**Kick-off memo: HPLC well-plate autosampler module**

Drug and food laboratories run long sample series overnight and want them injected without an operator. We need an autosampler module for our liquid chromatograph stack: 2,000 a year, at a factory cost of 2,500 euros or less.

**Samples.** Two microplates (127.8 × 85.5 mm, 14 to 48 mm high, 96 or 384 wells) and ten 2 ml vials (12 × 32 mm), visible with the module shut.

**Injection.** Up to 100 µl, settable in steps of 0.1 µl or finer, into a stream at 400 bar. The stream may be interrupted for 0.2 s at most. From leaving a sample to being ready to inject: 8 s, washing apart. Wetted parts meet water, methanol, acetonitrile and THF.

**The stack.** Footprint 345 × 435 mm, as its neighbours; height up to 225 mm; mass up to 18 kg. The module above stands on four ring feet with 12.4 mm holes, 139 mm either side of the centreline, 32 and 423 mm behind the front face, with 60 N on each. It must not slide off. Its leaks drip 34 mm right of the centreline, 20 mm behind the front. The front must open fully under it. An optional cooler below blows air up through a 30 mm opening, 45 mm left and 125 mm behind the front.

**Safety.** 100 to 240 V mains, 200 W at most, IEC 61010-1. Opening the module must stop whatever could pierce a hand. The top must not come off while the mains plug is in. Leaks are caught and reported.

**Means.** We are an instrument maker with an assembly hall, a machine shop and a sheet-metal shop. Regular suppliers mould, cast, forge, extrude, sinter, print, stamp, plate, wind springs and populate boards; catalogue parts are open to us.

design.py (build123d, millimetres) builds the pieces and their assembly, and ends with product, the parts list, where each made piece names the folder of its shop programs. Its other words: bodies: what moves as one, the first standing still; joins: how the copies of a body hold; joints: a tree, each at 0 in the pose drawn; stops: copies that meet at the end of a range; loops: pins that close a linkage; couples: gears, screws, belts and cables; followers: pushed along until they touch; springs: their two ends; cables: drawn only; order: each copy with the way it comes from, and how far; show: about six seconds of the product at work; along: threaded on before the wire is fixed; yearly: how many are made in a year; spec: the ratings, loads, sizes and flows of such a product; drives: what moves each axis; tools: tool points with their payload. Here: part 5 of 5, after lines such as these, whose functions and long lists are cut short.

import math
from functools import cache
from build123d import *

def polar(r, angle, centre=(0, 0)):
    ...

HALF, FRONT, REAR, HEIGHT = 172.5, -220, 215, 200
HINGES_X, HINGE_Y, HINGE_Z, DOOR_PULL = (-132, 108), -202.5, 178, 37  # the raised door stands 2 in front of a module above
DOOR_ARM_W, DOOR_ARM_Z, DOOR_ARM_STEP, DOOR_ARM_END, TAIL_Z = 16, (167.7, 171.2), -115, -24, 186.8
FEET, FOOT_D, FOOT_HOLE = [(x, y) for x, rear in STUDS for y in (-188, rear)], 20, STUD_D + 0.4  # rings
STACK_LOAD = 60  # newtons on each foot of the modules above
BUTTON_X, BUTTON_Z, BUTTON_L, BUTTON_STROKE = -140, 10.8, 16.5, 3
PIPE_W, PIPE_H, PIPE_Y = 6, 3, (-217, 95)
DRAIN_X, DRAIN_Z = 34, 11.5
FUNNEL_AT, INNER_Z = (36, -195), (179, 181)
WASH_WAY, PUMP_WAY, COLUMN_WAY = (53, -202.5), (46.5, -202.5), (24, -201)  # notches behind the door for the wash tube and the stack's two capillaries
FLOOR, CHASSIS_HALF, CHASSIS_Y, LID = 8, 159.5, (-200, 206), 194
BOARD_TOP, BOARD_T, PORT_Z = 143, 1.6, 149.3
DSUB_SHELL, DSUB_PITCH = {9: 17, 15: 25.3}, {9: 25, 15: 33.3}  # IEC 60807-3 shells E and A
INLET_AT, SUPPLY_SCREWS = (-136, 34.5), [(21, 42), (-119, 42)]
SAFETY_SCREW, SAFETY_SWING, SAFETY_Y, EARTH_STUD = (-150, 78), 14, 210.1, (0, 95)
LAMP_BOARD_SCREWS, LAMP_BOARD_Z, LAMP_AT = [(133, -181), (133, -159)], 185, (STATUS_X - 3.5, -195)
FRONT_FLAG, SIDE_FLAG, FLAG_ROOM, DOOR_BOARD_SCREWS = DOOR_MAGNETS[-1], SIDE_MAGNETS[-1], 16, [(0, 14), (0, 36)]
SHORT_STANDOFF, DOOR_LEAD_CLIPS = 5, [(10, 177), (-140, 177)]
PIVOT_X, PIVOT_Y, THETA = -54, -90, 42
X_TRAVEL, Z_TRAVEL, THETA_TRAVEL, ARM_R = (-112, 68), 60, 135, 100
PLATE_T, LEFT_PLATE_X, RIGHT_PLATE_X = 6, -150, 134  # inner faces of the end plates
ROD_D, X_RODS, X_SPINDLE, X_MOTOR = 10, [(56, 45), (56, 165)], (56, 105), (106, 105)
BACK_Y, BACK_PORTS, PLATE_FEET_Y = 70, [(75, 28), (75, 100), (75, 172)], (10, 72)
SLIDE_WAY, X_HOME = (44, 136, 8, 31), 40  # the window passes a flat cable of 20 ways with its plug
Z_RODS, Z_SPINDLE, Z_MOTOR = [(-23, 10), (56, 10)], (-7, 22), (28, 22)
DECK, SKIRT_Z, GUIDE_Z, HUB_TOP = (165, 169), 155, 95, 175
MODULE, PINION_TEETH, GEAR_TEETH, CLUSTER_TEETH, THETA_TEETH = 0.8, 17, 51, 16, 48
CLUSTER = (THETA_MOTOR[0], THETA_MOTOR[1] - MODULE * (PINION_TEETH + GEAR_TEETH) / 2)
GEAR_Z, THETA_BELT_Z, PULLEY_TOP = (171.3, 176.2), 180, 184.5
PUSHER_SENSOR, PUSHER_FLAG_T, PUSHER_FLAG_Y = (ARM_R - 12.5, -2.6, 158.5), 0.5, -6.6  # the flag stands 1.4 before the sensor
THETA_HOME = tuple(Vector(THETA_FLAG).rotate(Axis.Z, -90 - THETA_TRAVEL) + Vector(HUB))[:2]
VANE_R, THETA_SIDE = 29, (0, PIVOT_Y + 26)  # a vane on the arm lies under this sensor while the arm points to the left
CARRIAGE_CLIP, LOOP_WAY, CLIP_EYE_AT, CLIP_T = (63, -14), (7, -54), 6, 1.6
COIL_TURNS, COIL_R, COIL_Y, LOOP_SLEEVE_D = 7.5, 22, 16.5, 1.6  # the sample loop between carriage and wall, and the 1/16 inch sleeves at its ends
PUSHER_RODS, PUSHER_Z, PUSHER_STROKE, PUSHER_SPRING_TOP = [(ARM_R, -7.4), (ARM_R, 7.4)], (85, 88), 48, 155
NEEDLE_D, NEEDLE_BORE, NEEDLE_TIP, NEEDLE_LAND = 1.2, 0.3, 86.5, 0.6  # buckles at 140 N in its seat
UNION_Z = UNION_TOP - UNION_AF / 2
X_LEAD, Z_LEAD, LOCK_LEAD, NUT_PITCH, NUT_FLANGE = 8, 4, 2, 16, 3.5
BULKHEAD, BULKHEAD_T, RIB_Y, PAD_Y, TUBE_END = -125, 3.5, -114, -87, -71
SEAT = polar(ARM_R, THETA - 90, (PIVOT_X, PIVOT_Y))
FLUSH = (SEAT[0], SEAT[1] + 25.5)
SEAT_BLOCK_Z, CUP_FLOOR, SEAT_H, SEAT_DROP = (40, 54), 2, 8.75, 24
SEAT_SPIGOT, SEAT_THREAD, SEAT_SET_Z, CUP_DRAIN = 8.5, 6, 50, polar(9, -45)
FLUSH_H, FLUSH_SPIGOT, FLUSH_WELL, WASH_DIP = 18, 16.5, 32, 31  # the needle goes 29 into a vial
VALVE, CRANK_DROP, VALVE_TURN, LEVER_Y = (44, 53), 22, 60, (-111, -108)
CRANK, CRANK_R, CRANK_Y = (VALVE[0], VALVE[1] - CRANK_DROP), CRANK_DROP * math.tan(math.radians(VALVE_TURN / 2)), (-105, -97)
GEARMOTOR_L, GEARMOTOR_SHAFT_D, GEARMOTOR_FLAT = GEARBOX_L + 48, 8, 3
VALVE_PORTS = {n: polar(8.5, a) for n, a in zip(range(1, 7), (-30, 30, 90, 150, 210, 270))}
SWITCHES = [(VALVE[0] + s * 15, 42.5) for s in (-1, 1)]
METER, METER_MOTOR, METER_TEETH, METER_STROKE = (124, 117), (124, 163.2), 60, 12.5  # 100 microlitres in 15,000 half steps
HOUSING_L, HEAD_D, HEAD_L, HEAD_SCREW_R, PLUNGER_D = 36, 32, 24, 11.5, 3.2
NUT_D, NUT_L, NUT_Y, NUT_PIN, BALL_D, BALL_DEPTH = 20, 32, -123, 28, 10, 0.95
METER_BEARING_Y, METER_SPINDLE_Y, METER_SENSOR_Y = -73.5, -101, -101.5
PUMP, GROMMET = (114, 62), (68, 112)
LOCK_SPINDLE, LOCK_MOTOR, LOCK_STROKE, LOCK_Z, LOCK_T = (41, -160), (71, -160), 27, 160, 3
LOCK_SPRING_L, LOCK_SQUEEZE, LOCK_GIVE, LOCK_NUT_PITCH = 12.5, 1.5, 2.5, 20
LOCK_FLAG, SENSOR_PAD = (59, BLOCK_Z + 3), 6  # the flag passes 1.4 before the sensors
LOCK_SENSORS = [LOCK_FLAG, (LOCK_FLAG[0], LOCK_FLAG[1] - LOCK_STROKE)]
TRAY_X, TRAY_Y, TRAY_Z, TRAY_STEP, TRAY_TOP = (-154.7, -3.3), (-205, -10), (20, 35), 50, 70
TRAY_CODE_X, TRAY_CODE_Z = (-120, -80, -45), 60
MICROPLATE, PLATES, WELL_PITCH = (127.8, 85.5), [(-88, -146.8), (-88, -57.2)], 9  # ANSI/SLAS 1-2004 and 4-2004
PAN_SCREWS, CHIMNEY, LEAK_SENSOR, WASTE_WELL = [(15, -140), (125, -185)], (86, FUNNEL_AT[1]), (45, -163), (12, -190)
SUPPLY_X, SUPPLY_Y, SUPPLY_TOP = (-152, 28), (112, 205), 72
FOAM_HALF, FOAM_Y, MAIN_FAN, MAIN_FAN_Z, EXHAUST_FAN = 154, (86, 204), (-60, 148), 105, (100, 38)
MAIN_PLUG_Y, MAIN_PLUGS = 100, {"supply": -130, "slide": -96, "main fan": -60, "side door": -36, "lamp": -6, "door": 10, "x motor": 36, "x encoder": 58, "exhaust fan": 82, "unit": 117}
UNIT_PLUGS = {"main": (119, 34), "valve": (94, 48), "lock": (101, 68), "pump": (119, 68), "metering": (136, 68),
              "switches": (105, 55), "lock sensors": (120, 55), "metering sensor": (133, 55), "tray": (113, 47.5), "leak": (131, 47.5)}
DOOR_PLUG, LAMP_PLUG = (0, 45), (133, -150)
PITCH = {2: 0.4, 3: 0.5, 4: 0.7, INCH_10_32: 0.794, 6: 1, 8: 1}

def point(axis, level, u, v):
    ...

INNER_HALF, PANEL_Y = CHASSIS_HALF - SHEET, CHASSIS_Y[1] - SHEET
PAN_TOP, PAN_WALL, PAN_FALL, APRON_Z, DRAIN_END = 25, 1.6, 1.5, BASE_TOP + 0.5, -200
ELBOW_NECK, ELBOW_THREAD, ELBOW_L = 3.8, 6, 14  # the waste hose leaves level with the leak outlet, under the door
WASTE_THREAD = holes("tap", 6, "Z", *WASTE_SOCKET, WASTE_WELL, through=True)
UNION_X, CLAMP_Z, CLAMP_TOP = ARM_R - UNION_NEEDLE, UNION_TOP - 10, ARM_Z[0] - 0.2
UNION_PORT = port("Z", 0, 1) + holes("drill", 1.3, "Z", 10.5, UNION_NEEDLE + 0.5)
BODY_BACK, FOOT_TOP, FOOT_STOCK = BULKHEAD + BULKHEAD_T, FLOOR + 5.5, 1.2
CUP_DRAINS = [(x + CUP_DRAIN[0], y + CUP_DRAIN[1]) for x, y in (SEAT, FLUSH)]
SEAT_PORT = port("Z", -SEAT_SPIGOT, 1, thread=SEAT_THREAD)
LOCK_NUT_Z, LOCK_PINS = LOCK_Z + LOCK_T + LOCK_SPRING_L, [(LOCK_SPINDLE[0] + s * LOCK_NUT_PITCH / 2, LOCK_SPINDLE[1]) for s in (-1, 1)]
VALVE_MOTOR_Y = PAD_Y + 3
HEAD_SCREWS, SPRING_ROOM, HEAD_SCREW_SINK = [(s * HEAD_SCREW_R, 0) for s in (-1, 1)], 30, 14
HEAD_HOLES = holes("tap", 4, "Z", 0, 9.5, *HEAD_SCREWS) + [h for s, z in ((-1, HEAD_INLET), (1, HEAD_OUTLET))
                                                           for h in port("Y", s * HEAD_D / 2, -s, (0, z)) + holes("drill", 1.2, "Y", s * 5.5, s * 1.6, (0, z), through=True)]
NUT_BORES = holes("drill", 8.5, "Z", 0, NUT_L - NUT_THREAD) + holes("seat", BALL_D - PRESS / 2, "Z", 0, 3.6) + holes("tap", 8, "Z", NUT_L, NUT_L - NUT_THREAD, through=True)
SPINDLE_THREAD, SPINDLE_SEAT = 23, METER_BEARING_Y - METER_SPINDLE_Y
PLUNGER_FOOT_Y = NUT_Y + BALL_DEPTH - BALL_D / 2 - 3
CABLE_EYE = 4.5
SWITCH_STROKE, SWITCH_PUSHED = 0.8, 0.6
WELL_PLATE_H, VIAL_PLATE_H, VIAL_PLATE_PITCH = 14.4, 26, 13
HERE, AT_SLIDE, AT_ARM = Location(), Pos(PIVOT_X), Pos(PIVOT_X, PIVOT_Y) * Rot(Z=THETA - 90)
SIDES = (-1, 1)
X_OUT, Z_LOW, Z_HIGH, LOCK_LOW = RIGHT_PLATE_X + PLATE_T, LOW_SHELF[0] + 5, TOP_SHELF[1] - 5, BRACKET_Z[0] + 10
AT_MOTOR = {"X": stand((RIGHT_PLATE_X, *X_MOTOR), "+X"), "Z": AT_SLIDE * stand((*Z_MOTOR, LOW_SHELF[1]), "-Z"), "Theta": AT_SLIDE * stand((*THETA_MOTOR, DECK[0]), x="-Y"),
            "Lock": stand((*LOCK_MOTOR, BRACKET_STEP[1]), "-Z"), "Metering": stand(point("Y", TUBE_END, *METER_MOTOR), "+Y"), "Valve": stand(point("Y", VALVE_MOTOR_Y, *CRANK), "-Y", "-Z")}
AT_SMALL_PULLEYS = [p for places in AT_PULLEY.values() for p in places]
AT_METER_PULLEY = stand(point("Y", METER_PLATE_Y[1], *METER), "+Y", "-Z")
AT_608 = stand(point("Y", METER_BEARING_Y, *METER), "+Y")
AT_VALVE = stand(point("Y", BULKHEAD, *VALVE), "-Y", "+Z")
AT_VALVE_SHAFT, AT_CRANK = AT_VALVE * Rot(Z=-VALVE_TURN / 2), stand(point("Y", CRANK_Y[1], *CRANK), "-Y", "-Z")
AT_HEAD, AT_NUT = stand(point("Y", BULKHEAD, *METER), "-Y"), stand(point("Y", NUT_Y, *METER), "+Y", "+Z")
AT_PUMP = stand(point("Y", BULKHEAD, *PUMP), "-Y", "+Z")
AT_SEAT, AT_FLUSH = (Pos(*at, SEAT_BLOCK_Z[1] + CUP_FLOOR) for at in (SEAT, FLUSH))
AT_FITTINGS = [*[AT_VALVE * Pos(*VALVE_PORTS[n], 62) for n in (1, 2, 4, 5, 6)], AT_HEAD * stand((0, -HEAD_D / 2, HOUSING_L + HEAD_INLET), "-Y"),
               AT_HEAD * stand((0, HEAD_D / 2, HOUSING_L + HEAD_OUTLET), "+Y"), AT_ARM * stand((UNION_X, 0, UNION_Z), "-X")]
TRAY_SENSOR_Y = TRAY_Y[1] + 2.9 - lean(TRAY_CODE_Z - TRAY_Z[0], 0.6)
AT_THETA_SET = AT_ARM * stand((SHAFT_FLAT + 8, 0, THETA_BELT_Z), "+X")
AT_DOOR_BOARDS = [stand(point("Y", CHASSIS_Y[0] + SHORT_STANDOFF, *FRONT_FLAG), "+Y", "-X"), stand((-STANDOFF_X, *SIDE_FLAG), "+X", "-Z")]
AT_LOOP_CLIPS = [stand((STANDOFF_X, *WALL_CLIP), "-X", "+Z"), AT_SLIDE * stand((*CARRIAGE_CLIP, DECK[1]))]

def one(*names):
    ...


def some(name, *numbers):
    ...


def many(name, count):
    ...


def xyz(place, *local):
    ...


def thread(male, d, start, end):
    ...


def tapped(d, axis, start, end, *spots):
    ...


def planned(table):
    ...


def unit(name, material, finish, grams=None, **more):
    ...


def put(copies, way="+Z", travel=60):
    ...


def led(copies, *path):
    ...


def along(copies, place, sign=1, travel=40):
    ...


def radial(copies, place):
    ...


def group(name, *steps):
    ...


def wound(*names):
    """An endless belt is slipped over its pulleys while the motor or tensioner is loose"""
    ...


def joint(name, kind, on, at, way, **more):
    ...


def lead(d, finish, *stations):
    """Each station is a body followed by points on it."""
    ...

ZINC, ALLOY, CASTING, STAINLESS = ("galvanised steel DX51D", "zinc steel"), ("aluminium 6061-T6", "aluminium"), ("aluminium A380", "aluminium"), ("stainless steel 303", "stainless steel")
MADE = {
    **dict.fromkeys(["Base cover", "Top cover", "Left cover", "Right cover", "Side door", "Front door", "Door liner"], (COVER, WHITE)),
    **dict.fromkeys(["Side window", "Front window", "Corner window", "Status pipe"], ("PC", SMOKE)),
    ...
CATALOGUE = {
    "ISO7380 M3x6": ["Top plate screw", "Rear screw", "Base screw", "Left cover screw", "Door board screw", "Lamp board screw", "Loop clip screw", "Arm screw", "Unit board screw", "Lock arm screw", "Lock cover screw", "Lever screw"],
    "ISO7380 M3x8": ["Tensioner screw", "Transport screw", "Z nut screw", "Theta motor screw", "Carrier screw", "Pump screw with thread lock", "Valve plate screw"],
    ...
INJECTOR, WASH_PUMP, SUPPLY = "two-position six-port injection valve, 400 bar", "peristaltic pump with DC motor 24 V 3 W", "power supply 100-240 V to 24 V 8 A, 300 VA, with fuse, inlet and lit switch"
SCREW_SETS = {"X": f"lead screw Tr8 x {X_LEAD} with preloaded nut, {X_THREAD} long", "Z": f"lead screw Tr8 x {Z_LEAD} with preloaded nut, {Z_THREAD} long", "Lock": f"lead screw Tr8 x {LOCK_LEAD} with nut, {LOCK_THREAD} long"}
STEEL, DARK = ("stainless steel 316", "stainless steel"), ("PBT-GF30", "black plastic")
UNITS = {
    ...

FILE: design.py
    "Power supply": unit(SUPPLY, *ZINC, 1600, threads=tapped(3, "Y", SUPPLY_Y[1], SUPPLY_Y[1] - 7, *SUPPLY_SCREWS)), "Power switch": unit(SUPPLY, "PC", "clear", 1),
    "Main fan": unit("fan 80 x 25, 24 V 2 W", *DARK, 85), "Exhaust fan": unit("fan 60 x 25, 24 V 1.5 W", *DARK, 60),
    **{name: unit(f"D-sub socket, {pins} pins, right angle", "PBT-GF30", "zinc steel", pins, threads=tapped(3, "Y", PANEL_Y, PANEL_Y - 7, *[(s * DSUB_PITCH[pins] / 2, PORT_Z) for s in SIDES]))
       for name, pins in (("Thermostat socket", 15), ("Serial socket", 9))},
    "Jack screw": unit("D-sub jack screw M3", "brass C360", "nickel", threads=[thread(True, 3, (0, 0, 0), (0, 0, -6))]),
    "CAN socket": unit("RJ45 socket", "PBT-GF30", "zinc steel", 4), "DC socket": unit("DC socket 24 V 2 A", *DARK, 2), "Configuration switch": unit("piano DIP switch, 8 ways", "PBT-GF30", "#b02820 plastic", 2),
    "Well plate": unit("microplate, 96 wells", "PP", "#e4e4dc plastic", 45, prop=True), "Vial plate": unit("vial plate, 54 places", "PP", "#3565a8 plastic", 70, prop=True),
    "Vial": unit("sample vial 2 ml with cap", "glass", "clear", 3, prop=True),
}
PLANNED = {"Leak pan": planned(WASTE_THREAD), "Needle union": planned(UNION_PORT), "Needle seat": planned(SEAT_PORT), "Metering nut": planned(NUT_BORES), "Head body": planned(HEAD_HOLES), "Metering spindle": [thread(True, 8, (0, 0, 0), (0, 0, SPINDLE_THREAD))]}
PIECES = {**{name: {"folder": name.lower().replace(" ", "_"), "material": material, "finish": finish, **({"threads": PLANNED[name]} if name in PLANNED else {})} for name, (material, finish) in MADE.items()},
          **{name: {"bought": size} for size, names in CATALOGUE.items() for name in names}, **UNITS}

X_MOTOR_PARTS, METER_MOTOR_PARTS = ([f"Large motor {part}-{n}" for part in ("case", "stator", "rotor")] for n in (1, 2))
VALVE_MOTOR_PARTS = one("Gearmotor stepper", "Gearmotor gearbox", "Gearmotor shaft")
Z_MOTOR_PARTS, LOCK_MOTOR_PARTS = ([f"Small motor {part}-{n}" for part in ("case", "stator", "rotor")] for n in (1, 2))
THETA_MOTOR_PARTS = ["Small motor case-3", "Small motor stator-3", "Theta motor rotor-1"]
TENSIONER_PARTS = [[f"{part}-{n}" for part in ("Tensioner", "Tensioner screw", "Tensioner roller", "Tension spring", "Spring anchor")] for n in (1, 2)]
VALVE_PARTS = one("Valve body", "Valve thrust bearing", "Valve disc springs", "Valve shaft", "Isolation seal", "Rotor seal", "Stator ring", "Stator face", "Stator head") + many("Stator screw", 3)
SOCKETS = [*one("Thermostat socket", "Configuration switch"), *many("Serial socket", 2), *many("CAN socket", 2), *many("DC socket", 2)]


def pulley(n):
    return [f"Pulley-{n}", f"Set screw-{n}"]


def bearing(n, name="Spindle bearing"):
    return [f"{name} inner-{n}", f"{name} outer-{n}"]


BODIES = {
    "frame": one("Chassis"),
    "x": [*one("X slide", "X nut", "Z belt"), *many("X bush", 4), *many("X nut screw", 2), *many("Z rod", 2), *many("Z rod set screw", 2), *many("Z buffer", 2), *many("Z motor screw", 4), *Z_MOTOR_PARTS[:2], "Encoder-2", "Home sensor-2",
          *some("Spindle bearing outer", 3, 4), *TENSIONER_PARTS[0]],
    "z": [*one("Z carriage", "Z nut", "Cluster axle", "Theta belt", "Bearing spacer"), *many("Z bush", 4), *many("Z nut screw", 2), *many("Theta motor screw", 4), *THETA_MOTOR_PARTS[:2],
          "Encoder-3", *some("Home sensor", 3, 8), "Loop clip-2", "Loop clip screw-2", *many("Theta bearing outer", 2), *TENSIONER_PARTS[1]],
    "theta": [*one("Arm", "Theta shaft", "Theta pulley", "Theta set screw", "Theta washer", "Theta screw", "Needle carrier", "Needle clamp", "Needle union", "Needle", "Inner spacer"), *many("Theta bearing inner", 2),
              *many("Arm screw", 3), *many("Carrier screw", 2), *many("Clamp screw", 2), "Fitting-8", "Home sensor-4"],
    "pusher": [*one("Pusher foot", "Pusher flag"), *many("Pusher rod", 2), *many("Pusher spring", 2)],
    "x spindle": ["X lead screw-1", *pulley(2), *some("Spindle bearing inner", 1, 2)], "x rotor": [X_MOTOR_PARTS[2], *pulley(1), "Code disc-1"],
    "z spindle": ["Z lead screw-1", *pulley(4), *some("Spindle bearing inner", 3, 4)], "z rotor": [Z_MOTOR_PARTS[2], *pulley(3), "Code disc-2"],
    "cluster": ["Cluster gear-1"], "theta rotor": [THETA_MOTOR_PARTS[2], "Pinion-1", "Code disc-3"],
    "lock": one("Lock nut"), "lock arm": [*one("Lock arm", "Lock rail block", "Lock spring"), *many("Lock arm screw", 4), *many("Lock nut screw", 2)],
    "lock spindle": ["Lock lead screw-1", *pulley(6), *some("Spindle bearing inner", 5, 6)], "lock rotor": [LOCK_MOTOR_PARTS[2], *pulley(5)],
    "metering": one("Metering nut", "Nut pin", "Thrust ball"), "plunger": one("Plunger"),
    "metering spindle": one("Metering spindle", "Metering bearing inner", "Metering pulley", "Metering set screw"), "metering rotor": [METER_MOTOR_PARTS[2], *pulley(7)],
    "valve": one("Valve shaft", "Rotor seal", "Valve lever", "Lever washer", "Lever screw"), "valve crank": [VALVE_MOTOR_PARTS[2], *one("Valve crank", "Crank pin", "Crank set screw")],
    "main pass switch": ["Switch plunger-1"], "bypass switch": ["Switch plunger-2"], "pump": one("Pump rotor"),
    "door draw": ["Door arm-1", "Hinge barrel-1"], "right door arm": ["Door arm-2", "Hinge barrel-2"], "safety lever": one("Safety lever"),
    "door": [*one("Front door", "Front window", "Corner window", "Door liner"), *many("Liner screw", 7), *many("Door magnet", 3), *many("Hinge shaft", 2)],
    "tray": [*one("Tray", "Tray code label", "Well plate", "Vial plate"), "Tray magnet-2", *many("Vial", 10)],
    "button": one("Power button", "Light pipe", "Coupler", "Power switch"),
}
JOINS = {
    "glue": [("Side window-1", "Side door-1"), ("Front window-1", "Front door-1"), ("Corner window-1", "Front door-1"), ("Name strip-1", "Top cover-1"), ("Serial label-1", "Base cover-1"),
             *[(c, "Base cover-1") for c in many("Foot", 4)], *[(c, "Side door-1") for c in many("Side door magnet", 5)], *[(c, "Door liner-1") for c in many("Door magnet", 3)],
             ("Tray magnet-1", "Tray base-1"), ("Tray magnet-2", "Tray-1"), ("Tray code label-1", "Tray-1"), *[(c, "Tray base-1") for c in many("Tray sensor", 6)],
             *zip(many("Encoder", 3), (X_MOTOR_PARTS[0], Z_MOTOR_PARTS[0], THETA_MOTOR_PARTS[0])), ("Light pipe-1", "Power button-1"), ("Light pipe-1", "Coupler-1"),
             *zip(many("Home sensor", 8), one("Transport back", "X slide", "Z carriage", "Needle carrier", "Sampling body", "Sampling body", "Sampling body", "Z carriage")),
             *zip(many("Cable clip", 6), one("Sampling body", "Chassis", "Top plate", "Top plate", "Chassis", "Chassis")),
             ("Type label-1", "Rear panel-1"), ("Status pipe-1", "Top cover-1"), *zip(many("Tensioner roller", 2), many("Tensioner", 2)), *[(c, "Z carriage-1") for c in many("Theta bearing outer", 2)],
             *zip(many("Spindle bearing outer", 6), one("Right end plate", "Left end plate", "X slide", "X slide", "Lock bracket", "Lock bracket"))],
    # Bearings and bushes are drawn at their nominal sizes; the bands of seats and journals give the interference
    "press": [("Main fan-1", "Bottom foam-1"), ("Funnel-1", "Inner cover-1"), ("Corrugated tube-1", "Funnel-1"), ("Power switch-1", "Coupler-1"), ("Leak sensor-1", "Leak pan-1"),
              *zip(many("Hinge barrel", 2), many("Door arm", 2)), *[(c, "Door liner-1") for c in many("Hinge shaft", 2)],
              *zip(many("Code disc", 3), (X_MOTOR_PARTS[2], Z_MOTOR_PARTS[2], THETA_MOTOR_PARTS[2])), *[(c, "Chassis-1") for c in many("Wall standoff", 5)],
              *zip(many("Z buffer", 2), many("Z rod", 2)), *[(c, "Top plate-1") for c in many("Standoff", 2)],
              *[(c, "Right end plate-1") for c in many("X rod", 2)], *[(c, "X slide-1") for c in many("Z rod", 2) + many("X bush", 4)],
              *[(c, "Z carriage-1") for c in many("Z bush", 4) + ["Cluster axle-1", "Spring anchor-2"]], ("Spring anchor-1", "X slide-1"),
              *zip(many("Cover grommet", 6), one("Left cover") * 2 + one("Right cover") * 4),
              *zip(many("Spindle bearing inner", 6), [f"{axis} lead screw-1" for axis in SCREW_SETS for _ in SIDES]),
              *[(c, "Theta shaft-1") for c in many("Theta bearing inner", 2)], ("Metering bearing inner-1", "Metering spindle-1"), ("Pinion-1", THETA_MOTOR_PARTS[2]),
              *[(c, "Pusher foot-1") for c in many("Pusher rod", 2)], ("Needle seat-1", "Cup-1"), ("Flush port-1", "Cup-2"), ("Crank pin-1", "Valve crank-1"),
              ("Nut pin-1", "Metering nut-1"), ("Thrust ball-1", "Metering nut-1"), ("Metering seal-1", "Head body-1")],
    "snap": [*[(c, "Chassis-1") for c in one("Top cover") + many("Cover grommet", 6)], ("Air inlet plug-1", "Base cover-1")],
    "weld": [("Needle-1", "Needle union-1"), ("Pusher flag-1", "Pusher rod-1")], "solder": [(c, "Main board-1") for c in SOCKETS],
    "magnet": [(c, "Chassis-1") for c in many("Side door magnet", 4)],
    "rests": [(c, "Tray-1") for c in one("Well plate", "Vial plate") + many("Vial", 10)],
}

PIVOT, HINGE = (PIVOT_X, PIVOT_Y, HUB_TOP), (HINGES_X[0], HINGE_Y, HINGE_Z)
SEAT_PUSH = SEAT_BLOCK_Z[1] + CUP_FLOOR + SEAT_H + SEAT_DROP - PUSHER_Z[0]
X_RANGE, THETA_RANGE = [x - PIVOT_X for x in X_TRAVEL], [s * THETA_TRAVEL - THETA for s in SIDES]
DOOR_OPEN, DOOR_TURN = {"door draw": DOOR_PULL, "door": 180}, 180
LOCK_SHUT = LOCK_STROKE + LOCK_SQUEEZE  # counted in steps from where the shut sensor sees the arm
# Homing: lock up, then Z up. The vane's sensor tells on which side the arm stands, and the X sensor in which half the slide does. An arm on the
# right swings in to the vane's edge before X moves; with an arm on the left, X goes to its sensor's edge first. There the arm is free to swing home.
# Each axis has its whole range; the controller keeps X and theta from the pairs at which the arm would meet a wall or the sampling unit
JOINTS = [
    joint("x", "slide", "frame", (PIVOT_X, *X_RODS[0]), "+X", range=X_RANGE, after={"theta": THETA_RANGE[0]}),
    joint("z", "slide", "x", xyz(AT_SLIDE, *Z_RODS[0], DECK[0]), "+Z", range=[-Z_TRAVEL, 0], after={"x": -5, "theta": THETA_RANGE[1]}),
    joint("theta", "hinge", "z", PIVOT, "+Z", range=THETA_RANGE, after={"x": -40}),
    joint("pusher", "slide", "theta", (*SEAT, PUSHER_Z[0]), "+Z", range=[0, PUSHER_STROKE], after={"theta": -THETA - 10, "z": -30}),
    joint("x spindle", "hinge", "frame", (RIGHT_PLATE_X, *X_SPINDLE), "+X"), joint("x rotor", "hinge", "frame", xyz(AT_MOTOR["X"]), "+X"),
    joint("z spindle", "hinge", "x", xyz(AT_SLIDE, *Z_SPINDLE, Z_LOW), "+Z"), joint("z rotor", "hinge", "x", xyz(AT_MOTOR["Z"]), "+Z"),
    joint("cluster", "hinge", "z", xyz(AT_SLIDE, *CLUSTER, GEAR_Z[1]), "+Z"), joint("theta rotor", "hinge", "z", xyz(AT_MOTOR["Theta"]), "+Z"),
    joint("lock", "slide", "frame", (*LOCK_SPINDLE, LOCK_NUT_Z), "-Z", range=[0, LOCK_SHUT], after={"z": -SEAT_DROP, "pusher": SEAT_PUSH}),
    joint("lock arm", "slide", "lock", (*LOCK_PINS[0], LOCK_NUT_Z), "+Z", range=[0, LOCK_GIVE]),
    joint("lock spindle", "hinge", "frame", (*LOCK_SPINDLE, LOCK_LOW), "+Z"), joint("lock rotor", "hinge", "frame", xyz(AT_MOTOR["Lock"]), "+Z"),
    joint("metering", "slide", "frame", xyz(AT_NUT, 0, 0, NUT_L / 2), "+Y", range=[0, METER_STROKE]),
    joint("plunger", "slide", "frame", xyz(AT_HEAD, 0, 0, HOUSING_L), "+Y", range=[0, METER_STROKE]),
    joint("metering spindle", "hinge", "frame", xyz(AT_608), "+Y"), joint("metering rotor", "hinge", "frame", xyz(AT_MOTOR["Metering"]), "+Y"),
    joint("valve", "hinge", "frame", xyz(AT_VALVE), "-Y", range=[0, VALVE_TURN]), joint("valve crank", "hinge", "frame", xyz(AT_MOTOR["Valve"]), "-Y"),
    *[joint(name, "slide", "frame", (CRANK[0] + s * CRANK_R, PAD_Y - 5, CRANK[1] + 4), "+Z", range=[-pushed, SWITCH_STROKE - pushed])
      for name, s, pushed in (("main pass switch", -1, SWITCH_PUSHED), ("bypass switch", 1, 0))],
    joint("pump", "hinge", "frame", xyz(AT_PUMP), "-Y"),
    joint("door draw", "slide", "frame", (HINGES_X[0], -150, DOOR_ARM_Z[0]), "-Y", range=[0, DOOR_PULL]),
    joint("right door arm", "slide", "frame", (HINGES_X[1], -150, DOOR_ARM_Z[0]), "-Y", range=[0, DOOR_PULL]),
    joint("door", "hinge", "door draw", HINGE, "-X", range=[0, DOOR_TURN], after={"door draw": DOOR_PULL}, holds_by=one("Hinge barrel", "Hinge shaft")),
    joint("safety lever", "hinge", "frame", point("Y", CHASSIS_Y[1], *SAFETY_SCREW), "-Y", range=[0, SAFETY_SWING], holds_by="hand"),
    joint("tray", "slide", "frame", (*PLATES[1], TRAY_Z[0]), "-Y", range=[0, 200], comes_out=True, after=DOOR_OPEN),
    joint("button", "slide", "frame", (BUTTON_X, PIPE_Y[0], BUTTON_Z), "+Y", range=[0, BUTTON_STROKE]),
]
STOPS = [("z", -Z_TRAVEL, "Z carriage-1", "Z buffer-1"), ("pusher", 0, "Pusher rod-2", "Needle carrier-1"), ("pusher", PUSHER_STROKE, "Pusher foot-1", "Needle union-1"), ("door draw", 0, "Door arm-1", "Door guide-1"),
         ("door draw", DOOR_PULL, "Door arm-1", "Top plate-1"), ("door", 0, "Door liner-1", "Door arm-1"), ("door", DOOR_TURN, "Front door-1", "Door arm-1"),
         ("lock arm", 0, "Lock nut screw-1", "Lock nut-1"), ("lock arm", LOCK_GIVE, "Lock arm-1", "Lock nut-1"),
         ("safety lever", 0, "Safety lever-1", "Left cover-1"), ("safety lever", SAFETY_SWING, "Safety lever-1", "Cover strap-1"),
         ("tray", 0, "Tray-1", "Tray base-1"), ("button", 0, "Power switch-1", "Power supply-1"), ("button", BUTTON_STROKE, "Power switch-1", "Power supply-1")]
COUPLES = [
    *[{"follows": f"{axis.lower()} spindle", "drive": axis.lower(), "ratio": 360 / pitch, "between": one(f"{axis} lead screw", f"{axis} nut"), "unit": True}
      for axis, pitch in (("X", -X_LEAD), ("Z", -Z_LEAD), ("Lock", LOCK_LEAD))],
    {"follows": "metering spindle", "drive": "metering", "ratio": -360 / PITCH[8], "between": one("Metering spindle", "Metering nut")},
    *[{"follows": f"{axis.lower()} rotor", "drive": f"{axis.lower()} spindle", "between": [f"Pulley-{n}", driven], "belt": f"{axis} belt-1"}
      for axis, n, driven in (("X", 1, "Pulley-2"), ("Z", 3, "Pulley-4"), ("Lock", 5, "Pulley-6"), ("Metering", 7, "Metering pulley-1"))],
    {"follows": "cluster", "drive": "theta", "between": one("Cluster gear", "Theta pulley"), "belt": "Theta belt-1"},
    {"follows": "theta rotor", "drive": "cluster", "ratio": -GEAR_TEETH / PINION_TEETH, "between": one("Pinion", "Cluster gear")},
]
SPRINGS = [*[{"copy": f"Pusher spring-{n}", "from": ["pusher", xyz(AT_ARM, *at, PUSHER_Z[1])], "to": ["theta", xyz(AT_ARM, *at, PUSHER_SPRING_TOP)]} for n, at in enumerate(PUSHER_RODS, 1)],
           {"copy": "Lock spring-1", "from": ["lock arm", [*LOCK_SPINDLE, LOCK_Z + LOCK_T]], "to": ["lock", [*LOCK_SPINDLE, LOCK_NUT_Z]]},
           {"copy": "Plunger spring-1", "from": ["frame", xyz(AT_HEAD, 0, 0, SPRING_ROOM)], "to": ["plunger", list(point("Y", PLUNGER_FOOT_Y, *METER))]}]
DRIVES = [{"joint": name, "by": parts[-2:], "rated": rated, "peak": peak, "speed": speed} for name, parts, rated, peak, speed in (
    ("x", X_MOTOR_PARTS, 60, 90, 120), ("z", Z_MOTOR_PARTS, 40, 60, 60), ("theta", THETA_MOTOR_PARTS, 0.6, 0.9, 180), ("lock", LOCK_MOTOR_PARTS, 70, 100, 27),
    ("metering", METER_MOTOR_PARTS, 500, 750, 1), ("valve", VALVE_MOTOR_PARTS, 2.5, 4.5, 400), ("pump", one("Pump motor", "Pump rotor"), 0.02, 0.05, 900))]

ORDER = [
    group("arm", one("Arm"), put(one("Theta shaft")), put(many("Arm screw", 3), "-Z"), put(one("Needle carrier")), put(many("Carrier screw", 2)), put(["Home sensor-4"], "+Z", 20),
          group("needle", one("Needle union"), put(one("Needle"), "-Z"), along(["Fitting-8"], AT_FITTINGS[7])), put(["@needle"], "-Z"),
          put(one("Needle clamp"), "-Z", 70), put(many("Clamp screw", 2), "-Z"), group("flagged rod", one("Pusher rod"), put(one("Pusher flag"), "-Z", 80)),
          put(["@flagged rod"], "+Z", 80), put(["Pusher rod-2"], "+Z", 80), put(many("Pusher spring", 2), "-Z", 80), put(one("Pusher foot"), "-Z")),
    group("carriage", one("Z carriage"), put(some("Z bush", 1, 2), "-Z"), put(some("Z bush", 3, 4)), put(bearing(1, "Theta bearing")), put(one("Bearing spacer", "Inner spacer")), put(bearing(2, "Theta bearing")),
          # the pinion is pressed on flush with the shaft's end while the bare motor stands on the shaft's other end, so its bearings take no load
          group("theta motor", THETA_MOTOR_PARTS, put(one("Pinion")), put(["Encoder-3", "Code disc-3"], "-Z")),
          put(["@theta motor"], "-Z"), put(many("Theta motor screw", 4)), put(one("Cluster gear")), put(one("Cluster axle")), put(some("Home sensor", 3, 8), "-Z"),
          put(["@arm"], "-Z"), put(one("Theta pulley")), put(one("Theta washer")), put(one("Theta screw")), along(one("Theta set screw"), AT_THETA_SET, travel=15),
          put(["Loop clip-2"]), put(["Loop clip screw-2"]), put(["Spring anchor-2"]), put(["Tensioner-2"]), put(["Tension spring-2"]),
          put(["Tensioner screw-2"]), put(["Tensioner roller-2"]), wound("Theta belt"), put(one("Z nut")), put(many("Z nut screw", 2))),

    group("slide", one("X slide"), put(some("X bush", 1, 2), "-X"), put(some("X bush", 3, 4), "+X"), put(one("X nut"), "-X"), put(many("X nut screw", 2), "-X"), put(["Home sensor-2"], "-Y"),
          led(Z_MOTOR_PARTS, (0, 0, 25), (0, -80, 0)), put(many("Z motor screw", 4), "-Z"), put(["Encoder-2", "Code disc-2"], "+Z", 20), put(["@carriage"], "-Y", 100), put(many("Z buffer", 2), "-Y"), put(many("Z rod", 2), "+Z", 175),
          put(many("Z rod set screw", 2), "-Y", 15),
          put(one("Z lead screw"), "+Z", 190), put(bearing(3), "-Z"), put(bearing(4)), put(["Spring anchor-1"], "-Z"), put(["Tensioner-1"], "-Z"), put(["Tension spring-1"], "-Z"),
          put(["Tensioner screw-1"], "-Z"), put(["Tensioner roller-1"], "-Z"), *[s for n in (3, 4) for s in (group(f"pulley {n}", pulley(n)[:1], radial(pulley(n)[1:], AT_SMALL_PULLEYS[n - 1])), put([f"@pulley {n}"], "-Z"))],
          wound("Z belt")),
    group("transport", one("Right end plate"), put(bearing(1), "-X"), put(X_MOTOR_PARTS, "-X"), put(many("X motor screw", 4), "+X"), put(["Encoder-1", "Code disc-1"], "-X"), put(many("X rod", 2), "-X"),
          put(one("X lead screw"), "-X"), group("back", one("Transport back"), put(["Home sensor-1"], "-Y")), put(["@back"], "-X"), put(some("End plate screw", 4, 5, 6), "+X"), put(["@slide"], "-X", 180),
          group("left end", one("Left end plate"), put(bearing(2), "+X")), put(["@left end"], "-X"), put(some("End plate screw", 1, 2, 3), "-X"), put(many("X rod set screw", 2), "-Y", 15),
          *[s for n in (1, 2) for s in (put(pulley(n)[:1], "+X"), radial(pulley(n)[1:], AT_SMALL_PULLEYS[n - 1]))], wound("X belt")),
    group("lock drive", one("Lock bracket"), put(bearing(5), "-Z"), put(bearing(6), "-Z"), put(LOCK_MOTOR_PARTS), put(many("Lock motor screw", 4), "-Z"), put(one("Lock lead screw")),
          *[s for n in (5, 6) for s in (put(pulley(n)[:1], "-Z"), radial(pulley(n)[1:], AT_SMALL_PULLEYS[n - 1]))], wound("Lock belt")),
    group("valve drive", one("Valve plate"), put(VALVE_MOTOR_PARTS, "+Y"), put(many("Gearmotor lock washer", 4), "-Y"), put(many("Valve motor screw", 4), "-Y"),
          put(["Main pass switch-1", "Switch plunger-1"], "-Y"), put(["Bypass switch-1", "Switch plunger-2"], "-Y"), put(many("Switch screw", 4), "-Y"),
          put(one("Valve crank"), "-Y"), radial(one("Crank set screw"), AT_CRANK), put(one("Crank pin"), "-Y")),
    group("head", one("Head housing"), put(one("Guide ring"), "-Y"), group("head body", one("Head body"), put(one("Metering seal"), "+Y"), put(["Fitting-6"], "-Z"), put(["Fitting-7"])),
          put(["@head body"], "-Y"), put(many("Head screw", 2), "+Y"), put(one("Plunger spring"), "+Y"), put(one("Plunger"), "+Y")),
    group("unit", one("Sampling body"), put(some("Home sensor", 5, 6), "-Y"), put(["Home sensor-7"], "+Y"), put(one("Grommet"), "-Y"), put(["Cable clip-1"], "+Y"),
          put(one("Lock rail", "Lock rail block"), "-Y"), *[{**put([f"Rail screw-{n}"], "-Y"), "aside": {"Lock rail block-1": [0, 0, up]}} for n, up in ((1, 5), (2, 5), (3, -20))],
          put(one("Lock arm"), "-Y"), put(many("Lock arm screw", 4), "-Y"), led(["@lock drive"], (0, 0, -24), (0, -80, 0)), put(some("Bulkhead screw", 3, 4), "+Y"),
          put(one("Lock spring")), put(one("Lock nut")), put(many("Lock nut screw", 2)), put(one("Lock cover"), "-Y", 80), put(many("Lock cover screw", 2), "-Y"),
          group("seat", one("Seat block"), put(many("Cup", 2)), group("seat capillary", one("Needle seat"), put(one("Seat fitting"), "-Z")), put(["@seat capillary"]), put(one("Flush port")),
                put(["Seat set screw-1"], "-Y", 15), put(["Seat set screw-2"], "-X", 15)), put(["@seat"], "-Y"), put(some("Bulkhead screw", 1, 2), "+Y"),
          put(VALVE_PARTS, "-Y"), put(some("Bulkhead screw", 5, 6), "+Y"), put(many("Fitting", 5) + one("Blanking plug"), "-Y"), put(one("Valve lever"), "+Y"), put(one("Lever washer"), "+Y"), put(one("Lever screw"), "+Y"),
          put(["@valve drive"], "+Y"), put(many("Valve plate screw", 3), "+Y"), put(one("Pump motor", "Pump cassette", "Pump rotor"), "-Y"), put(many("Pump screw with thread lock", 2), "-Y"),
          group("nut", one("Metering nut"), put(one("Thrust ball"), "-Y"), put(one("Metering spindle"), "+Y"), put(bearing(1, "Metering bearing"), "+Y")), put(["@nut"], "+Y", 70), put(one("Nut pin")),
          group("metering drive", one("Metering plate"), put(METER_MOTOR_PARTS, "-Y"), put(many("Metering motor screw", 4), "+Y")), put(["@metering drive"], "+Y"),
          put(many("Metering plate screw", 2), "+Y"), put(["Pulley-7"], "+Y"), radial(["Set screw-7"], AT_SMALL_PULLEYS[6]), put(one("Metering pulley"), "+Y"), radial(one("Metering set screw"), AT_METER_PULLEY),
          wound("Metering belt"), put(["@head"], "-Y"), put(many("Housing screw", 2), "-Y"), put(one("Unit board"), "+Y"), put(many("Unit board screw", 4), "+Y")),
    group("door", one("Front door"), put(one("Front window", "Corner window"), "-Y"), put(one("Door liner"), "+Y"), put(many("Liner screw", 7), "+Y"), put(many("Door magnet", 3), "+Y"),
          put(many("Door arm", 2), "+Y"), *[put([f"Hinge barrel-{n}", f"Hinge shaft-{n}"], "-X", 30) for n in (1, 2)]),
    group("lid", one("Top plate"), put(many("Standoff", 2)), put(one("Lamp board"), "-Z"), put(many("Lamp board screw", 2), "-Z"), put(some("Cable clip", 3, 4), "-Z"), put(one("Inner cover"), "-Z"),
          put(some("Guide screw", 9, 10)), put(one("Funnel")), put(["@door"], "-Z"), put(many("Door guide", 2), "-Z"), put(many("Guide screw", 8))),
    {"put": one("Chassis")}, put(some("Wall standoff", 4, 5), "-Y"), put(["Door board-1"], "+Y"), put(many("Door board screw", 2), "+Y"), put(some("Cable clip", 5, 6), "-X"),
    put(one("Rear panel"), "+Y"), put(some("Rivet", 1, 2, 3), "-X"), put(some("Rivet", 4, 5, 6), "+X"),
    put(many("Cover grommet", 2), "-X"), put(some("Cover grommet", 3, 4, 5, 6), "+X"), put(one("Type label"), "+Y"),
    put(many("Wall standoff", 2), "-X"), put(["Door board-2"], "+X"), put(some("Door board screw", 3, 4), "+X"), put(["Cable clip-2"], "+X"),
    put(["Wall standoff-3"], "+X"), put(["Loop clip-1"], "-X"), put(["Loop clip screw-1"], "-X"),
    led(["@unit"], (0, 0, 3), (-12, 0, 0), (0, 0, 200)), put(many("Unit screw", 3), "-Z"), led(["@transport"], (0, 30, 0), (0, 0, 200)), put(many("Transport screw", 4), "-Z"),
    led(one("Power supply", "Power switch"), (0, -6, 0), (0, 0, 200)), put(many("Rear screw", 2), "+Y"),
    put(one("Earth screw"), "-Z"), put(one("Earth lug")), put(one("Earth washer")), put(one("Earth nut")), led(one("Exhaust fan"), (0, -5, 0), (0, 0, 200)), put(one("Bottom foam"), "+Z", 200), put(one("Main fan"), "+Z", 100),
    group("board", one("Main board"), put(SOCKETS)), led(["@board"], (0, -8, 0), (0, 0, 70)), put(many("Jack screw", 6), "+Y"),
    put(one("Coupler"), "-Y", 20), put(one("Light pipe"), "-Y", 330),
    group("tray base", one("Tray base"), put(["Tray magnet-1"], "-Z"), put(many("Tray sensor", 6), "+Y")), led(["@tray base"], (0, 0, 2), (0, -220, 0)),
    group("pan", one("Leak pan"), put(one("Waste elbow"), "-Z"), put(one("Leak sensor"))), put(["@pan"], "-Y", 90), put(many("Floor screw", 6), "-Z"), put(one("Power button"), "-Y"),
    group("tray", one("Tray"), put(["Tray magnet-2"], "-Z"), put(one("Tray code label"), "+Y"), put(one("Well plate", "Vial plate") + many("Vial", 10))), put(["@tray"], "-Y", 220),
    put(one("Top foam"), "+Z", 70), put(one("Corrugated tube"), "+Z", 40), led(["@lid"], (0, -3, 0), (0, 0, 200)), put(many("Top plate screw", 3)),
    put(one("Slot cover"), "+Y"), put(many("Panel screw", 2), "+Y"),
    group("base", one("Base cover"), put(many("Foot", 4) + one("Air inlet plug"), "-Z"), put(one("Serial label"), "-Y")), put(["@base"], "-Z"), put(many("Base screw", 6), "-Z"),
    group("top", one("Top cover"), led(one("Status pipe"), (0, 3, 0), (0, 0, -20)), put(one("Name strip"), "-Y"), put(one("Cover strap"), "-Z"), put(one("Strap screw"), "-Z")), put(["@top"], "+Z", 190),
    put(one("Safety lever"), "+Y"), put(one("Lever pivot"), "+Y"),
    put(one("Left cover"), "-X"), put(many("Left cover screw", 2), "-X"), put(one("Right cover"), "+X"),
    group("side door", one("Side door"), put(one("Side window"), "-X"), put(many("Side door magnet", 5), "+X")), put(["@side door"], "-X"),
]


def main_plug(name):
    """Over the main board's front edge and down into a plug."""
    x = MAIN_PLUGS[name]
    return [(x, 82, BOARD_TOP + 8), (x, 92, BOARD_TOP + 16), (x, MAIN_PLUG_Y, BOARD_TOP + 7)]


def unit_plug(name):
    x, z = UNIT_PLUGS[name]
    return [(x, PAD_Y + 16, z + 3), (x, PAD_Y + 8, z)]


def valve_port(n):
    return [xyz(AT_VALVE, *VALVE_PORTS[n], 68), xyz(AT_VALVE, *VALVE_PORTS[n], 76)]


def on_slide(*spots):
    return [xyz(AT_SLIDE, *s) for s in spots]


def on_arm(*spots):
    return [xyz(AT_ARM, *s) for s in spots]


def shifted(by, *stations):
    return [s if isinstance(s, str) else Vector(s) + Vector(by) for s in stations]


def twin(*stations):
    """A red and a black wire side by side."""
    return [lead(1, finish, *shifted((aside, 0, 0), *stations)) for aside, finish in ((-0.7, "red plastic"), (0.7, WIRE))]


def flexes(side, *stations):
    """One flex for the windings, and one for encoder and sensors."""
    return [lead(0.4, FLEX, *shifted((0, 0, side * up), *stations)) for up in (0.5, 1.5)]


# The flat cable is 25.4 wide and stands on edge. Its rolling loop lasts for the whole X travel; behind the slide's window it parts into tails.
TO_SLIDE = [*main_plug("slide")[::-1], (-104, 77, 137), (-102, 69, 135), *[(x, 68, 135) for x in (-92, -80, -50, 0, 40, 60)], (69.5, 58.5, 135), (60, 49, 135), (30, 49, 135),
            "x", *on_slide((SLIDE_WAY[0] + 8, 49, 135), (SLIDE_WAY[0] + 1, 47, 135), (SLIDE_WAY[0], 43, 135))]
RIBBON_WAY = [(60, 150), (55, 150), (-20, 150), (-40, 130), (-40, 80), (-40, 75)]
OVER_DECK = on_slide((-8, -52, 172), (0, -62, 170), (20, -66, 170), (32, -56, 170), (39, -38, 175), (44, -5, 177.5), (47, 18, 176.5), (50, 29, 169.5), (50.5, 29, 150), (45.5, 29, 141))
# The sample loop is hard-drawn 316, 0.5 x 0.3 and 2 m long: 140 microlitres. Between its two clips it is wound as a wide, open tension spring, 15 long when free,
# which takes X and Z; four turns under the arm's hub take theta. Each clip grips a steel sleeve that is bonded on the tube, so neither fitting feels a pull.
HUB_TURNS, HUB_COIL_R, HUB_COIL_Z = 4, 17, (135, 139)  # the turns hang no lower than the arm's fork, and pass over deep-well plates
WALL_SLEEVE, CARRIAGE_SLEEVE = ([xyz(p, CLIP_EYE_AT, y, CLIP_T) for y in (-4, 4, COIL_Y - CARRIAGE_CLIP[1] - 2)] for p in AT_LOOP_CLIPS)
COIL_ENDS = [Vector(x, COIL_Y, z - s * COIL_R) for (x, _, z), s in zip((WALL_SLEEVE[0], CARRIAGE_SLEEVE[0]), SIDES)]
COIL_STEPS = round(8 * COIL_TURNS)
COIL = [COIL_ENDS[0] + (COIL_ENDS[1] - COIL_ENDS[0]) * k / COIL_STEPS + Vector(0, *polar(COIL_R, 45 * k - 90)) for k in range(COIL_STEPS + 1)]
HUB_COIL = on_arm(*[(*polar(HUB_COIL_R, 90 - 45 * k), HUB_COIL_Z[0] + (HUB_COIL_Z[1] - HUB_COIL_Z[0]) * k / (8 * HUB_TURNS)) for k in range(8 * HUB_TURNS + 1)])
DOWN_GUIDE, ALONG_ARM = on_slide(*[(*LOOP_WAY, z) for z in (DECK[1], 150, 143)]), on_arm(*[(x, 0, UNION_Z) for x in (21, 40, ARM_R - 40)])


def behind_bulkhead(aside, up):
    """Inside the casting's rim and through the clip, clear of carriage and arm."""
    return shifted((0, aside, up), *[(x, BODY_BACK + CABLE_EYE, GROMMET[1]) for x in (76, 84, 91)], (97, -114.5, 107), (102, -106, 99), (103, -86, 87))


WIRE, FLEX, CAPILLARY = "black rubber", "#b8762a plastic", "stainless steel"
# Mains, 100 to 240 V, 300 VA: the supply's own inlet, fuse and switch; the front button works that switch and cuts every drive.
# Earth: from the inlet through the supply's case and a green and yellow wire to the stud in the chassis floor.
# 24 V, 8 A: supply to main board J1, through a fuse of 4 A. It feeds six TMC2226 drivers (2 A each) and, each through a fuse of its own, both fans (J3, J7),
# the ribbon's line for the wash pump and the leak sensor's heating, and the two DC sockets.
# 3.3 V, 0.5 A: made on the main board by way of 5 V, for the controller, three encoders and all sensors.
# X motor, 1.2 A: J5. X encoder and X home sensor: J6.
# Z and theta motors, 0.8 A, their encoders and the Z, theta, vane and pusher sensors: J2, by the rolling flex to the slide and on to carriage and arm.
# Valve gearmotor, 1.7 A for the 0.15 s of a stroke and half of that at rest, metering motor, 1.2 A, and lock motor, 0.8 A: J8, by the ribbon to the unit board, which also hands on the pump's leads (0.2 A) and the
# inputs of the two valve switches, of the lock, metering, leak and tray sensors, and of the thermistor for the air. Each group has a plug of its own there, so tray base and pan come out alone.
# CAN passes through both RJ45 sockets and the thermostat's socket; key 8 of the rear switch adds the terminator at an end of the chain. The remote socket is wired as the stack's APG remote.
# Front door: J4. Side door: J9. Status lamp: J10. Each door's board has two Hall switches. With either door open, gates on the main board disable the X, Z,
# theta and lock drivers by the first, and cut their step pulses by the second, whatever the controller does; it only compares the two.
CABLES = [
    lead(2.5, "#9bb52a plastic", (-44, SUPPLY_Y[0], 14), (-42, 103, 13), (-30, EARTH_STUD[1], 11), (EARTH_STUD[0] - 12, EARTH_STUD[1], FLOOR + 2.15)),
    lead(4, WIRE, (MAIN_PLUGS["supply"], SUPPLY_Y[0], 50), (MAIN_PLUGS["supply"], 98, 52), (MAIN_PLUGS["supply"], 83.5, 72), (MAIN_PLUGS["supply"], 83.5, 110), (MAIN_PLUGS["supply"], 80, 145),
         (MAIN_PLUGS["supply"], 88, 157), (MAIN_PLUGS["supply"], MAIN_PLUG_Y, 153)),
    *twin((MAIN_FAN[0], MAIN_FAN[1] - 38.5, MAIN_FAN_Z + 25), (MAIN_FAN[0], 108, 136.5), *[(MAIN_FAN[0], y, 138.5) for y in (102, 94, 87)], *main_plug("main fan")),
    *twin((EXHAUST_FAN[0] - 14, 180, 63), (EXHAUST_FAN[0] - 14, 165, 68), (MAIN_PLUGS["exhaust fan"], 156, 128), *[(MAIN_PLUGS["exhaust fan"], y, 138.5) for y in (144, 134, 96, 87)], *main_plug("exhaust fan")),
    lead(2.5, WIRE, (100, 90, 119), (90, 87, 119), (76, 80, 122), (48, 79, 134), *main_plug("x motor")),
    lead(2, WIRE, xyz(AT_MOTOR["X"], 0, 11, -38), (95, 98, 124), (90, 82, 127), (70, 80, 136), *main_plug("x encoder")),
    lead(1, WIRE, (X_HOME - 5, BACK_Y - 0.7, 165), (31, BACK_Y - 1.8, 161), (28, BACK_Y + 3, 158), (34, 80, 154), (50, 82, 153), *main_plug("x encoder")[1:]),
    lead(0.4, FLEX, *shifted((0, 0, 2.5), *TO_SLIDE), *on_slide((SLIDE_WAY[0] - 3, 41.3, 139), (34, 41.3, 146), (20, 41.4, 156), (0, 41.6, DECK[0] - 3))),
    lead(0.4, FLEX, "z", *on_slide((THETA_HOME[0], THETA_HOME[1] + 5, DECK[0] - 0.3), (THETA_HOME[0], -51, 167), (THETA_HOME[0] + 2, -50, 172)), *OVER_DECK),
    lead(0.4, FLEX, "z", *on_slide((-4, THETA_SIDE[1] + 3, SKIRT_Z), (-8, -55, 154.5), (-12, -48, 154), (-15, -47, 158), (-15.5, -47, 168), (-12, -47, 173)), *OVER_DECK),
    *flexes(1, *TO_SLIDE, *on_slide((47, 40.7, 132), (50, 37, 124), (50, 33, 64), (45.5, 30, 55))),
    lead(2, WIRE, "x", *on_slide((45.5, 24, 54), (51, 23, 57), (50, 22, 62), (43, 22, 63.5))),
    *flexes(-1, *TO_SLIDE, *on_slide((48, 40.7, 132), (53, 40, 120), (53, 40, 80), (53, 34, 72), (53, 28, 80)), "z", *on_slide((52, 28, 132), (45.5, 28, 143))),
    *flexes(1, "z", *on_slide((45.5, 31, 141), (51, 31, 150), (51, 30, 168), (47, 18, 178), (44, -5, 179), (38, -30, 180), (28, -58, 182), (16, -72, 186.5), (0, PIVOT_Y, 190)),
            "theta", *on_arm((24, 0, 188), (43, -2, 172), (56, -6, 158), (ARM_R - 26, -5, 158), (PUSHER_SENSOR[0] - 5.5, PUSHER_SENSOR[1] - 1, PUSHER_SENSOR[2]))),
    # The ribbon is taped flat to the right wall where it passes the loop's coil.
    *[lead(1, "grey plastic", *shifted((aside, 0, 0), *main_plug("unit")[:0:-1], (124, 86.5, 158), (130, 85.3, 158), (143, 85.3, 156), (149, 84.5, 155), (156, 74, 152), *[(INNER_HALF - 1.3, *at) for at in RIBBON_WAY], (155, -42, 58), (144, -49, 44),
                                       (UNIT_PLUGS["main"][0], -60, 36), *unit_plug("main")[1:])) for aside in (-0.6, 0.6)],
    lead(2, WIRE, *main_plug("lamp")[::-1], (4, 81, 163), (100, 83.5, 166), (126, 83.5, 178), (136, 79, 187), *[(148, y, LID - CABLE_EYE) for y in (62, 36, 24, -64, -76)], (146, -112, 189), (135, -132, 188),
         (LAMP_PLUG[0], LAMP_PLUG[1] + 7, LAMP_BOARD_Z + 2.4)),
    lead(2.5, WIRE, *main_plug("door")[::-1], (22, 83.5, 167), (100, 83.5, 171), (122, 83.5, 183), (136, 82, 190.5), (152, 76, 186), (155.5, 50, 179), *[(INNER_HALF - CABLE_EYE, y + s * 8, z) for y, z in DOOR_LEAD_CLIPS for s in (1, -1)],
         (154, -176, 174), (153, -189, 158), (FRONT_FLAG[0], -191, 104), xyz(AT_DOOR_BOARDS[0], DOOR_PLUG[0], DOOR_PLUG[1] + 7, BOARD_T + 2.4)),
    lead(2.5, WIRE, *main_plug("side door")[:0:-1], (-44, 84, 162), (-70, 83.5, 166), (-120, 83.5, 172), (-144, 83.5, 184), (-153, 72, 186), (-153, 44, 186), *[(CABLE_EYE - INNER_HALF, y, 172) for y in (8, -8)],
         xyz(AT_DOOR_BOARDS[1], DOOR_PLUG[0], DOOR_PLUG[1] + 7, BOARD_T + 2.4)),
    lead(2.5, WIRE, (CRANK[0] + 21.2, VALVE_MOTOR_Y + GEARMOTOR_L - 4, CRANK[1]), (71, -9, 31), (81, -22, 33), (88, -50, 42), *unit_plug("valve")),
    lead(2.5, WIRE, (METER_MOTOR[0] + 21.2, -101, METER_MOTOR[1]), (154, -100, 152), (155, -90, 120), (152, -76, 90), *unit_plug("metering")),
    lead(2.5, WIRE, (LOCK_MOTOR[0], LOCK_MOTOR[1] + 17.5, 119), (68, -133, 112), (68, -126, 111), (69, -120, 111), *behind_bulkhead(0, -0.8), (101, -73, 80), *unit_plug("lock")),
    *twin((PUMP[0], -96, PUMP[1] + 13.8), (115, -94, 82), (118, -80, 83), *unit_plug("pump")),
    *[wire for x, z in SWITCHES for wire in twin((x, PAD_Y - 4, z + 2.5), (x, PAD_Y - 4, 56), (x + 8, -80, 59), (92, -70, 60), *unit_plug("switches"))],
    *[lead(1, WIRE, (LOCK_FLAG[0] + 5, BULKHEAD - SENSOR_PAD - 0.5, z), (x - 0.5, -130.5, z - 2), (x, -130.5, 117), (x, -127, 114), (x + 0.5, -119.5, 114), *behind_bulkhead(aside, 1.4), (112, -70, 78), *unit_plug("lock sensors"))
      for (_, z), x, aside in zip(LOCK_SENSORS, (69.5, 66.8), (-0.6, 0.6))],
    lead(1, WIRE, (METER[0] + 5, METER_SENSOR_Y + 0.5, METER[1] + 17.5), (142, -99, 133), (151.5, -96, 124), (151.5, -92, 108), (142, -80, 90), (131, -69, 78), *unit_plug("metering sensor")),
    lead(1.5, WIRE, (LEAK_SENSOR[0] + 7, LEAK_SENSOR[1], 15), (66, -158, 19), (132, -138, 27), (152, -132, 28), (156.2, -122, 28), (156.2, -114, 29), (156.2, -94, 35), (156, -86, 38), (146, -72, 46), *unit_plug("leak")),
    lead(0.4, FLEX, (TRAY_CODE_X[0] - 5, TRAY_SENSOR_Y + 0.6, TRAY_CODE_Z), (-100, -6, TRAY_CODE_Z), (-10, -6, TRAY_CODE_Z), (22, -6, 53.8), (44, -9, 53.2), (66, -22, 53.2), (100, -52, 52), *unit_plug("tray")),
    # Liquid: valve port 2, metering head, loop, needle, seat, port 5; port 4 to waste; port 3 is plugged. The stack's capillaries to ports 1 and 6, and the tube from its wash bottle, are drawn as far as their notches.
    # Each capillary ends in a 1/16 inch sleeve inside its fitting
    lead(0.8, CAPILLARY, *valve_port(2), (52, -205, 66), (100, -205, 74), (120, -182, 80), *[xyz(AT_FITTINGS[5], 0, 0, out) for out in (14, 6)]),
    lead(0.5, CAPILLARY, *[xyz(AT_FITTINGS[6], 0, 0, out) for out in (6, 14)], (138, -170, 164), (151, -145, 170), (152, -80, 170), (153, -55, 152), (153, -40, 108), *WALL_SLEEVE, *COIL[:COIL_STEPS // 2],
         "z", *COIL[COIL_STEPS // 2:], *CARRIAGE_SLEEVE[::-1], *on_slide((63, -29, 171), (47, -35, 171.3), (35, -45, 171.3), (29, -58, 171.3), (21, -63, 172), (12, -58, 174)), *DOWN_GUIDE,
         *on_slide((4.5, -59, 137), (2, -66, HUB_COIL_Z[0]), (5.5, -72.5, HUB_COIL_Z[0])), *HUB_COIL[:4 * HUB_TURNS],
         "theta", *HUB_COIL[4 * HUB_TURNS:], *on_arm((9, 11, UNION_Z), (15, 2, UNION_Z)), *ALONG_ARM, *on_arm((UNION_X - 6, 0, UNION_Z))),
    lead(LOOP_SLEEVE_D, CAPILLARY, *WALL_SLEEVE), lead(LOOP_SLEEVE_D, CAPILLARY, "z", *CARRIAGE_SLEEVE),
    lead(6, "black plastic", "z", *DOWN_GUIDE), lead(6, "black plastic", "theta", *ALONG_ARM),  # the loop's slit guide tubes, without their ribs
    lead(0.8, CAPILLARY, xyz(AT_SEAT, 0, 0, -SEAT_SPIGOT - 6), (SEAT[0], SEAT[1] - 1, 34), (13, -174, 31), (22, -186, 32), (34, -200, 32), (46, -205, 39), *valve_port(5)[::-1]),
    lead(0.8, CAPILLARY, *[(*PUMP_WAY, z) for z in (INNER_Z[1], 160)], (48, -205.5, 90), (48.3, -207, 68), *valve_port(1)[::-1]),
    lead(0.8, CAPILLARY, *valve_port(6), (52, -207, 46), (44, -207.5, 33), (28, -203, 30), *[(*COLUMN_WAY, z) for z in (PAN_TOP, APRON_Z)]),
    lead(4, "clear", *[(*WASH_WAY, z) for z in (INNER_Z[1], 173)], (62, -203.5, 158), (90, -203.5, 140), (103, -194, 108), (100, -178, 76), (84, -164, 66), (72, -150, 67.5), (79, -137.5, 69), xyz(AT_PUMP, 7, 22, 11)),
    # Waste and spent wash solvent fall into the waste well; only a leak at the seat runs to the sensor.
    lead(1.6, "clear", *valve_port(4), (32, -205, 43), (21, -199, 38), (WASTE_WELL[0] + 3.5, WASTE_WELL[1] - 1.5, 31), (WASTE_WELL[0] + 3.5, WASTE_WELL[1] - 1, 23)),
    lead(4, "clear", xyz(AT_PUMP, -7, 22, 11), (80, -136, 51), (68, -135, 31), (44, -135, 22.5), (24, -137, 23.5), (*FLUSH, 32), xyz(AT_FLUSH, 0, 0, -FLUSH_SPIGOT - 3)),
    lead(6, "clear", (*CUP_DRAINS[1], 50), (*CUP_DRAINS[1], 38), (13, -152, 32), (6, -163, 32), (6.5, -178, 35), (WASTE_WELL[0] - 2, WASTE_WELL[1] + 1.5, 32), (WASTE_WELL[0] - 1.7, WASTE_WELL[1] + 0.5, 24)),
    lead(6, "clear", (*CUP_DRAINS[0], 50), (*CUP_DRAINS[0], 38), (22, -166, 27), (27, -163, 17)),
]


def over(x, y, hand=-1):
    """X and theta that bring the needle over a well, with the arm to the left or the right."""
    turn = hand * math.acos((PIVOT_Y - y) / ARM_R)
    return {"x": round(x - ARM_R * math.sin(turn) - PIVOT_X, 2), "theta": round(math.degrees(turn) - THETA, 2)}


FLUSH_TOP = SEAT_BLOCK_Z[1] + CUP_FLOOR + FLUSH_H
WASH_TOUCH, WASH_Z = FLUSH_TOP - PUSHER_Z[0], FLUSH_TOP - WASH_DIP - NEEDLE_TIP
WELL, TOUCH = over(PLATES[0][0] - 1.5 * WELL_PITCH, PLATES[0][1] - 3.5 * WELL_PITCH), TRAY_Z[1] + WELL_PLATE_H - PUSHER_Z[0]
SHOW = [{"move": moves, "seconds": seconds} for seconds, moves in (
    (0.3, {"door draw": DOOR_PULL}), (0.6, {"door": DOOR_TURN}), (0.3, {"valve": VALVE_TURN}), (0.7, WELL), (0.3, {"z": TOUCH}), (0.2, {"z": TOUCH - 10, "pusher": 10}),
    (0.5, {"metering": METER_STROKE}), (0.2, {"z": TOUCH, "pusher": 0}), (0.3, {"z": 0}), (0.5, {"x": 60, "theta": -THETA - 100}), (0.5, {"x": -20, "theta": -THETA}), (0.3, over(*FLUSH, 1)),
    (0.1, {"z": WASH_TOUCH}), (0.3, {"z": WASH_Z, "pusher": WASH_TOUCH - WASH_Z}), (0.3, {"pump": 720}), (0.3, {"z": WASH_TOUCH, "pusher": 0}), (0.1, {"z": 0}), (0.3, {"x": 0, "theta": 0}),
    (0.3, {"z": SEAT_PUSH - SEAT_DROP}), (0.1, {"z": -SEAT_DROP, "pusher": SEAT_PUSH}), (0.4, {"lock": LOCK_SHUT}), (0.4, {"valve": 0, "metering": 0}))]

product = {
    "name": "HPLC well-plate autosampler", "yearly": 2000, "pieces": PIECES, "bodies": BODIES,
    "joins": [[*pair, kind] for kind, pairs in JOINS.items() for pair in pairs],
    "joints": JOINTS, "stops": [{"joint": name, "at": at, "between": pair} for name, at, *pair in STOPS], "couples": COUPLES, "springs": SPRINGS, "drives": DRIVES,
    "loops": [{"between": ["door", "right door arm"], "at": [HINGES_X[1], HINGE_Y, HINGE_Z], "axis": [1, 0, 0]},
              {"between": ["valve", "valve crank"], "type": "slot", "at": [CRANK[0] - CRANK_R, sum(LEVER_Y) / 2, CRANK[1]], "axis": [0, 1, 0], "along": [-CRANK_R, 0, -CRANK_DROP]}],
    "followers": [{"joint": "plunger", "between": one("Plunger", "Thrust ball"), "toward": 1}, {"joint": "lock arm", "between": one("Lock arm", "Needle carrier"), "toward": -1},
                  *[{"joint": name, "between": [f"Switch plunger-{n}", "Crank pin-1"], "toward": -1} for n, name in enumerate(("main pass switch", "bypass switch"), 1)]],
    "tools": [{"on": "Needle-1", "at": [*SEAT, NEEDLE_TIP], "payload_kg": 0.1}],
    "cables": CABLES, "order": ORDER, "show": SHOW,
    "spec": {"size": [2 * HALF, REAR - FRONT, HEIGHT], "grams": 15500, "volts": 230, "watts": 200,
             "flows": [{"of": "water", "bar": 0, "in": [*WASTE_WELL, PAN_TOP], "out": [WASTE_WELL[0], WASTE_WELL[1] - ELBOW_L + 1, DRAIN_Z], "bore": 3},
                       {"of": "water", "bar": 0, "in": [*FLUSH, FLUSH_TOP - FLUSH_H - FLUSH_SPIGOT - 4], "out": [*FLUSH, FLUSH_TOP - 1], "bore": 1}],
             "loads": [{"on": "Top cover-1", "newtons": STACK_LOAD, "way": [0, 0, -1], "at": [x, y, HEIGHT]} for x, y in FEET]},
}
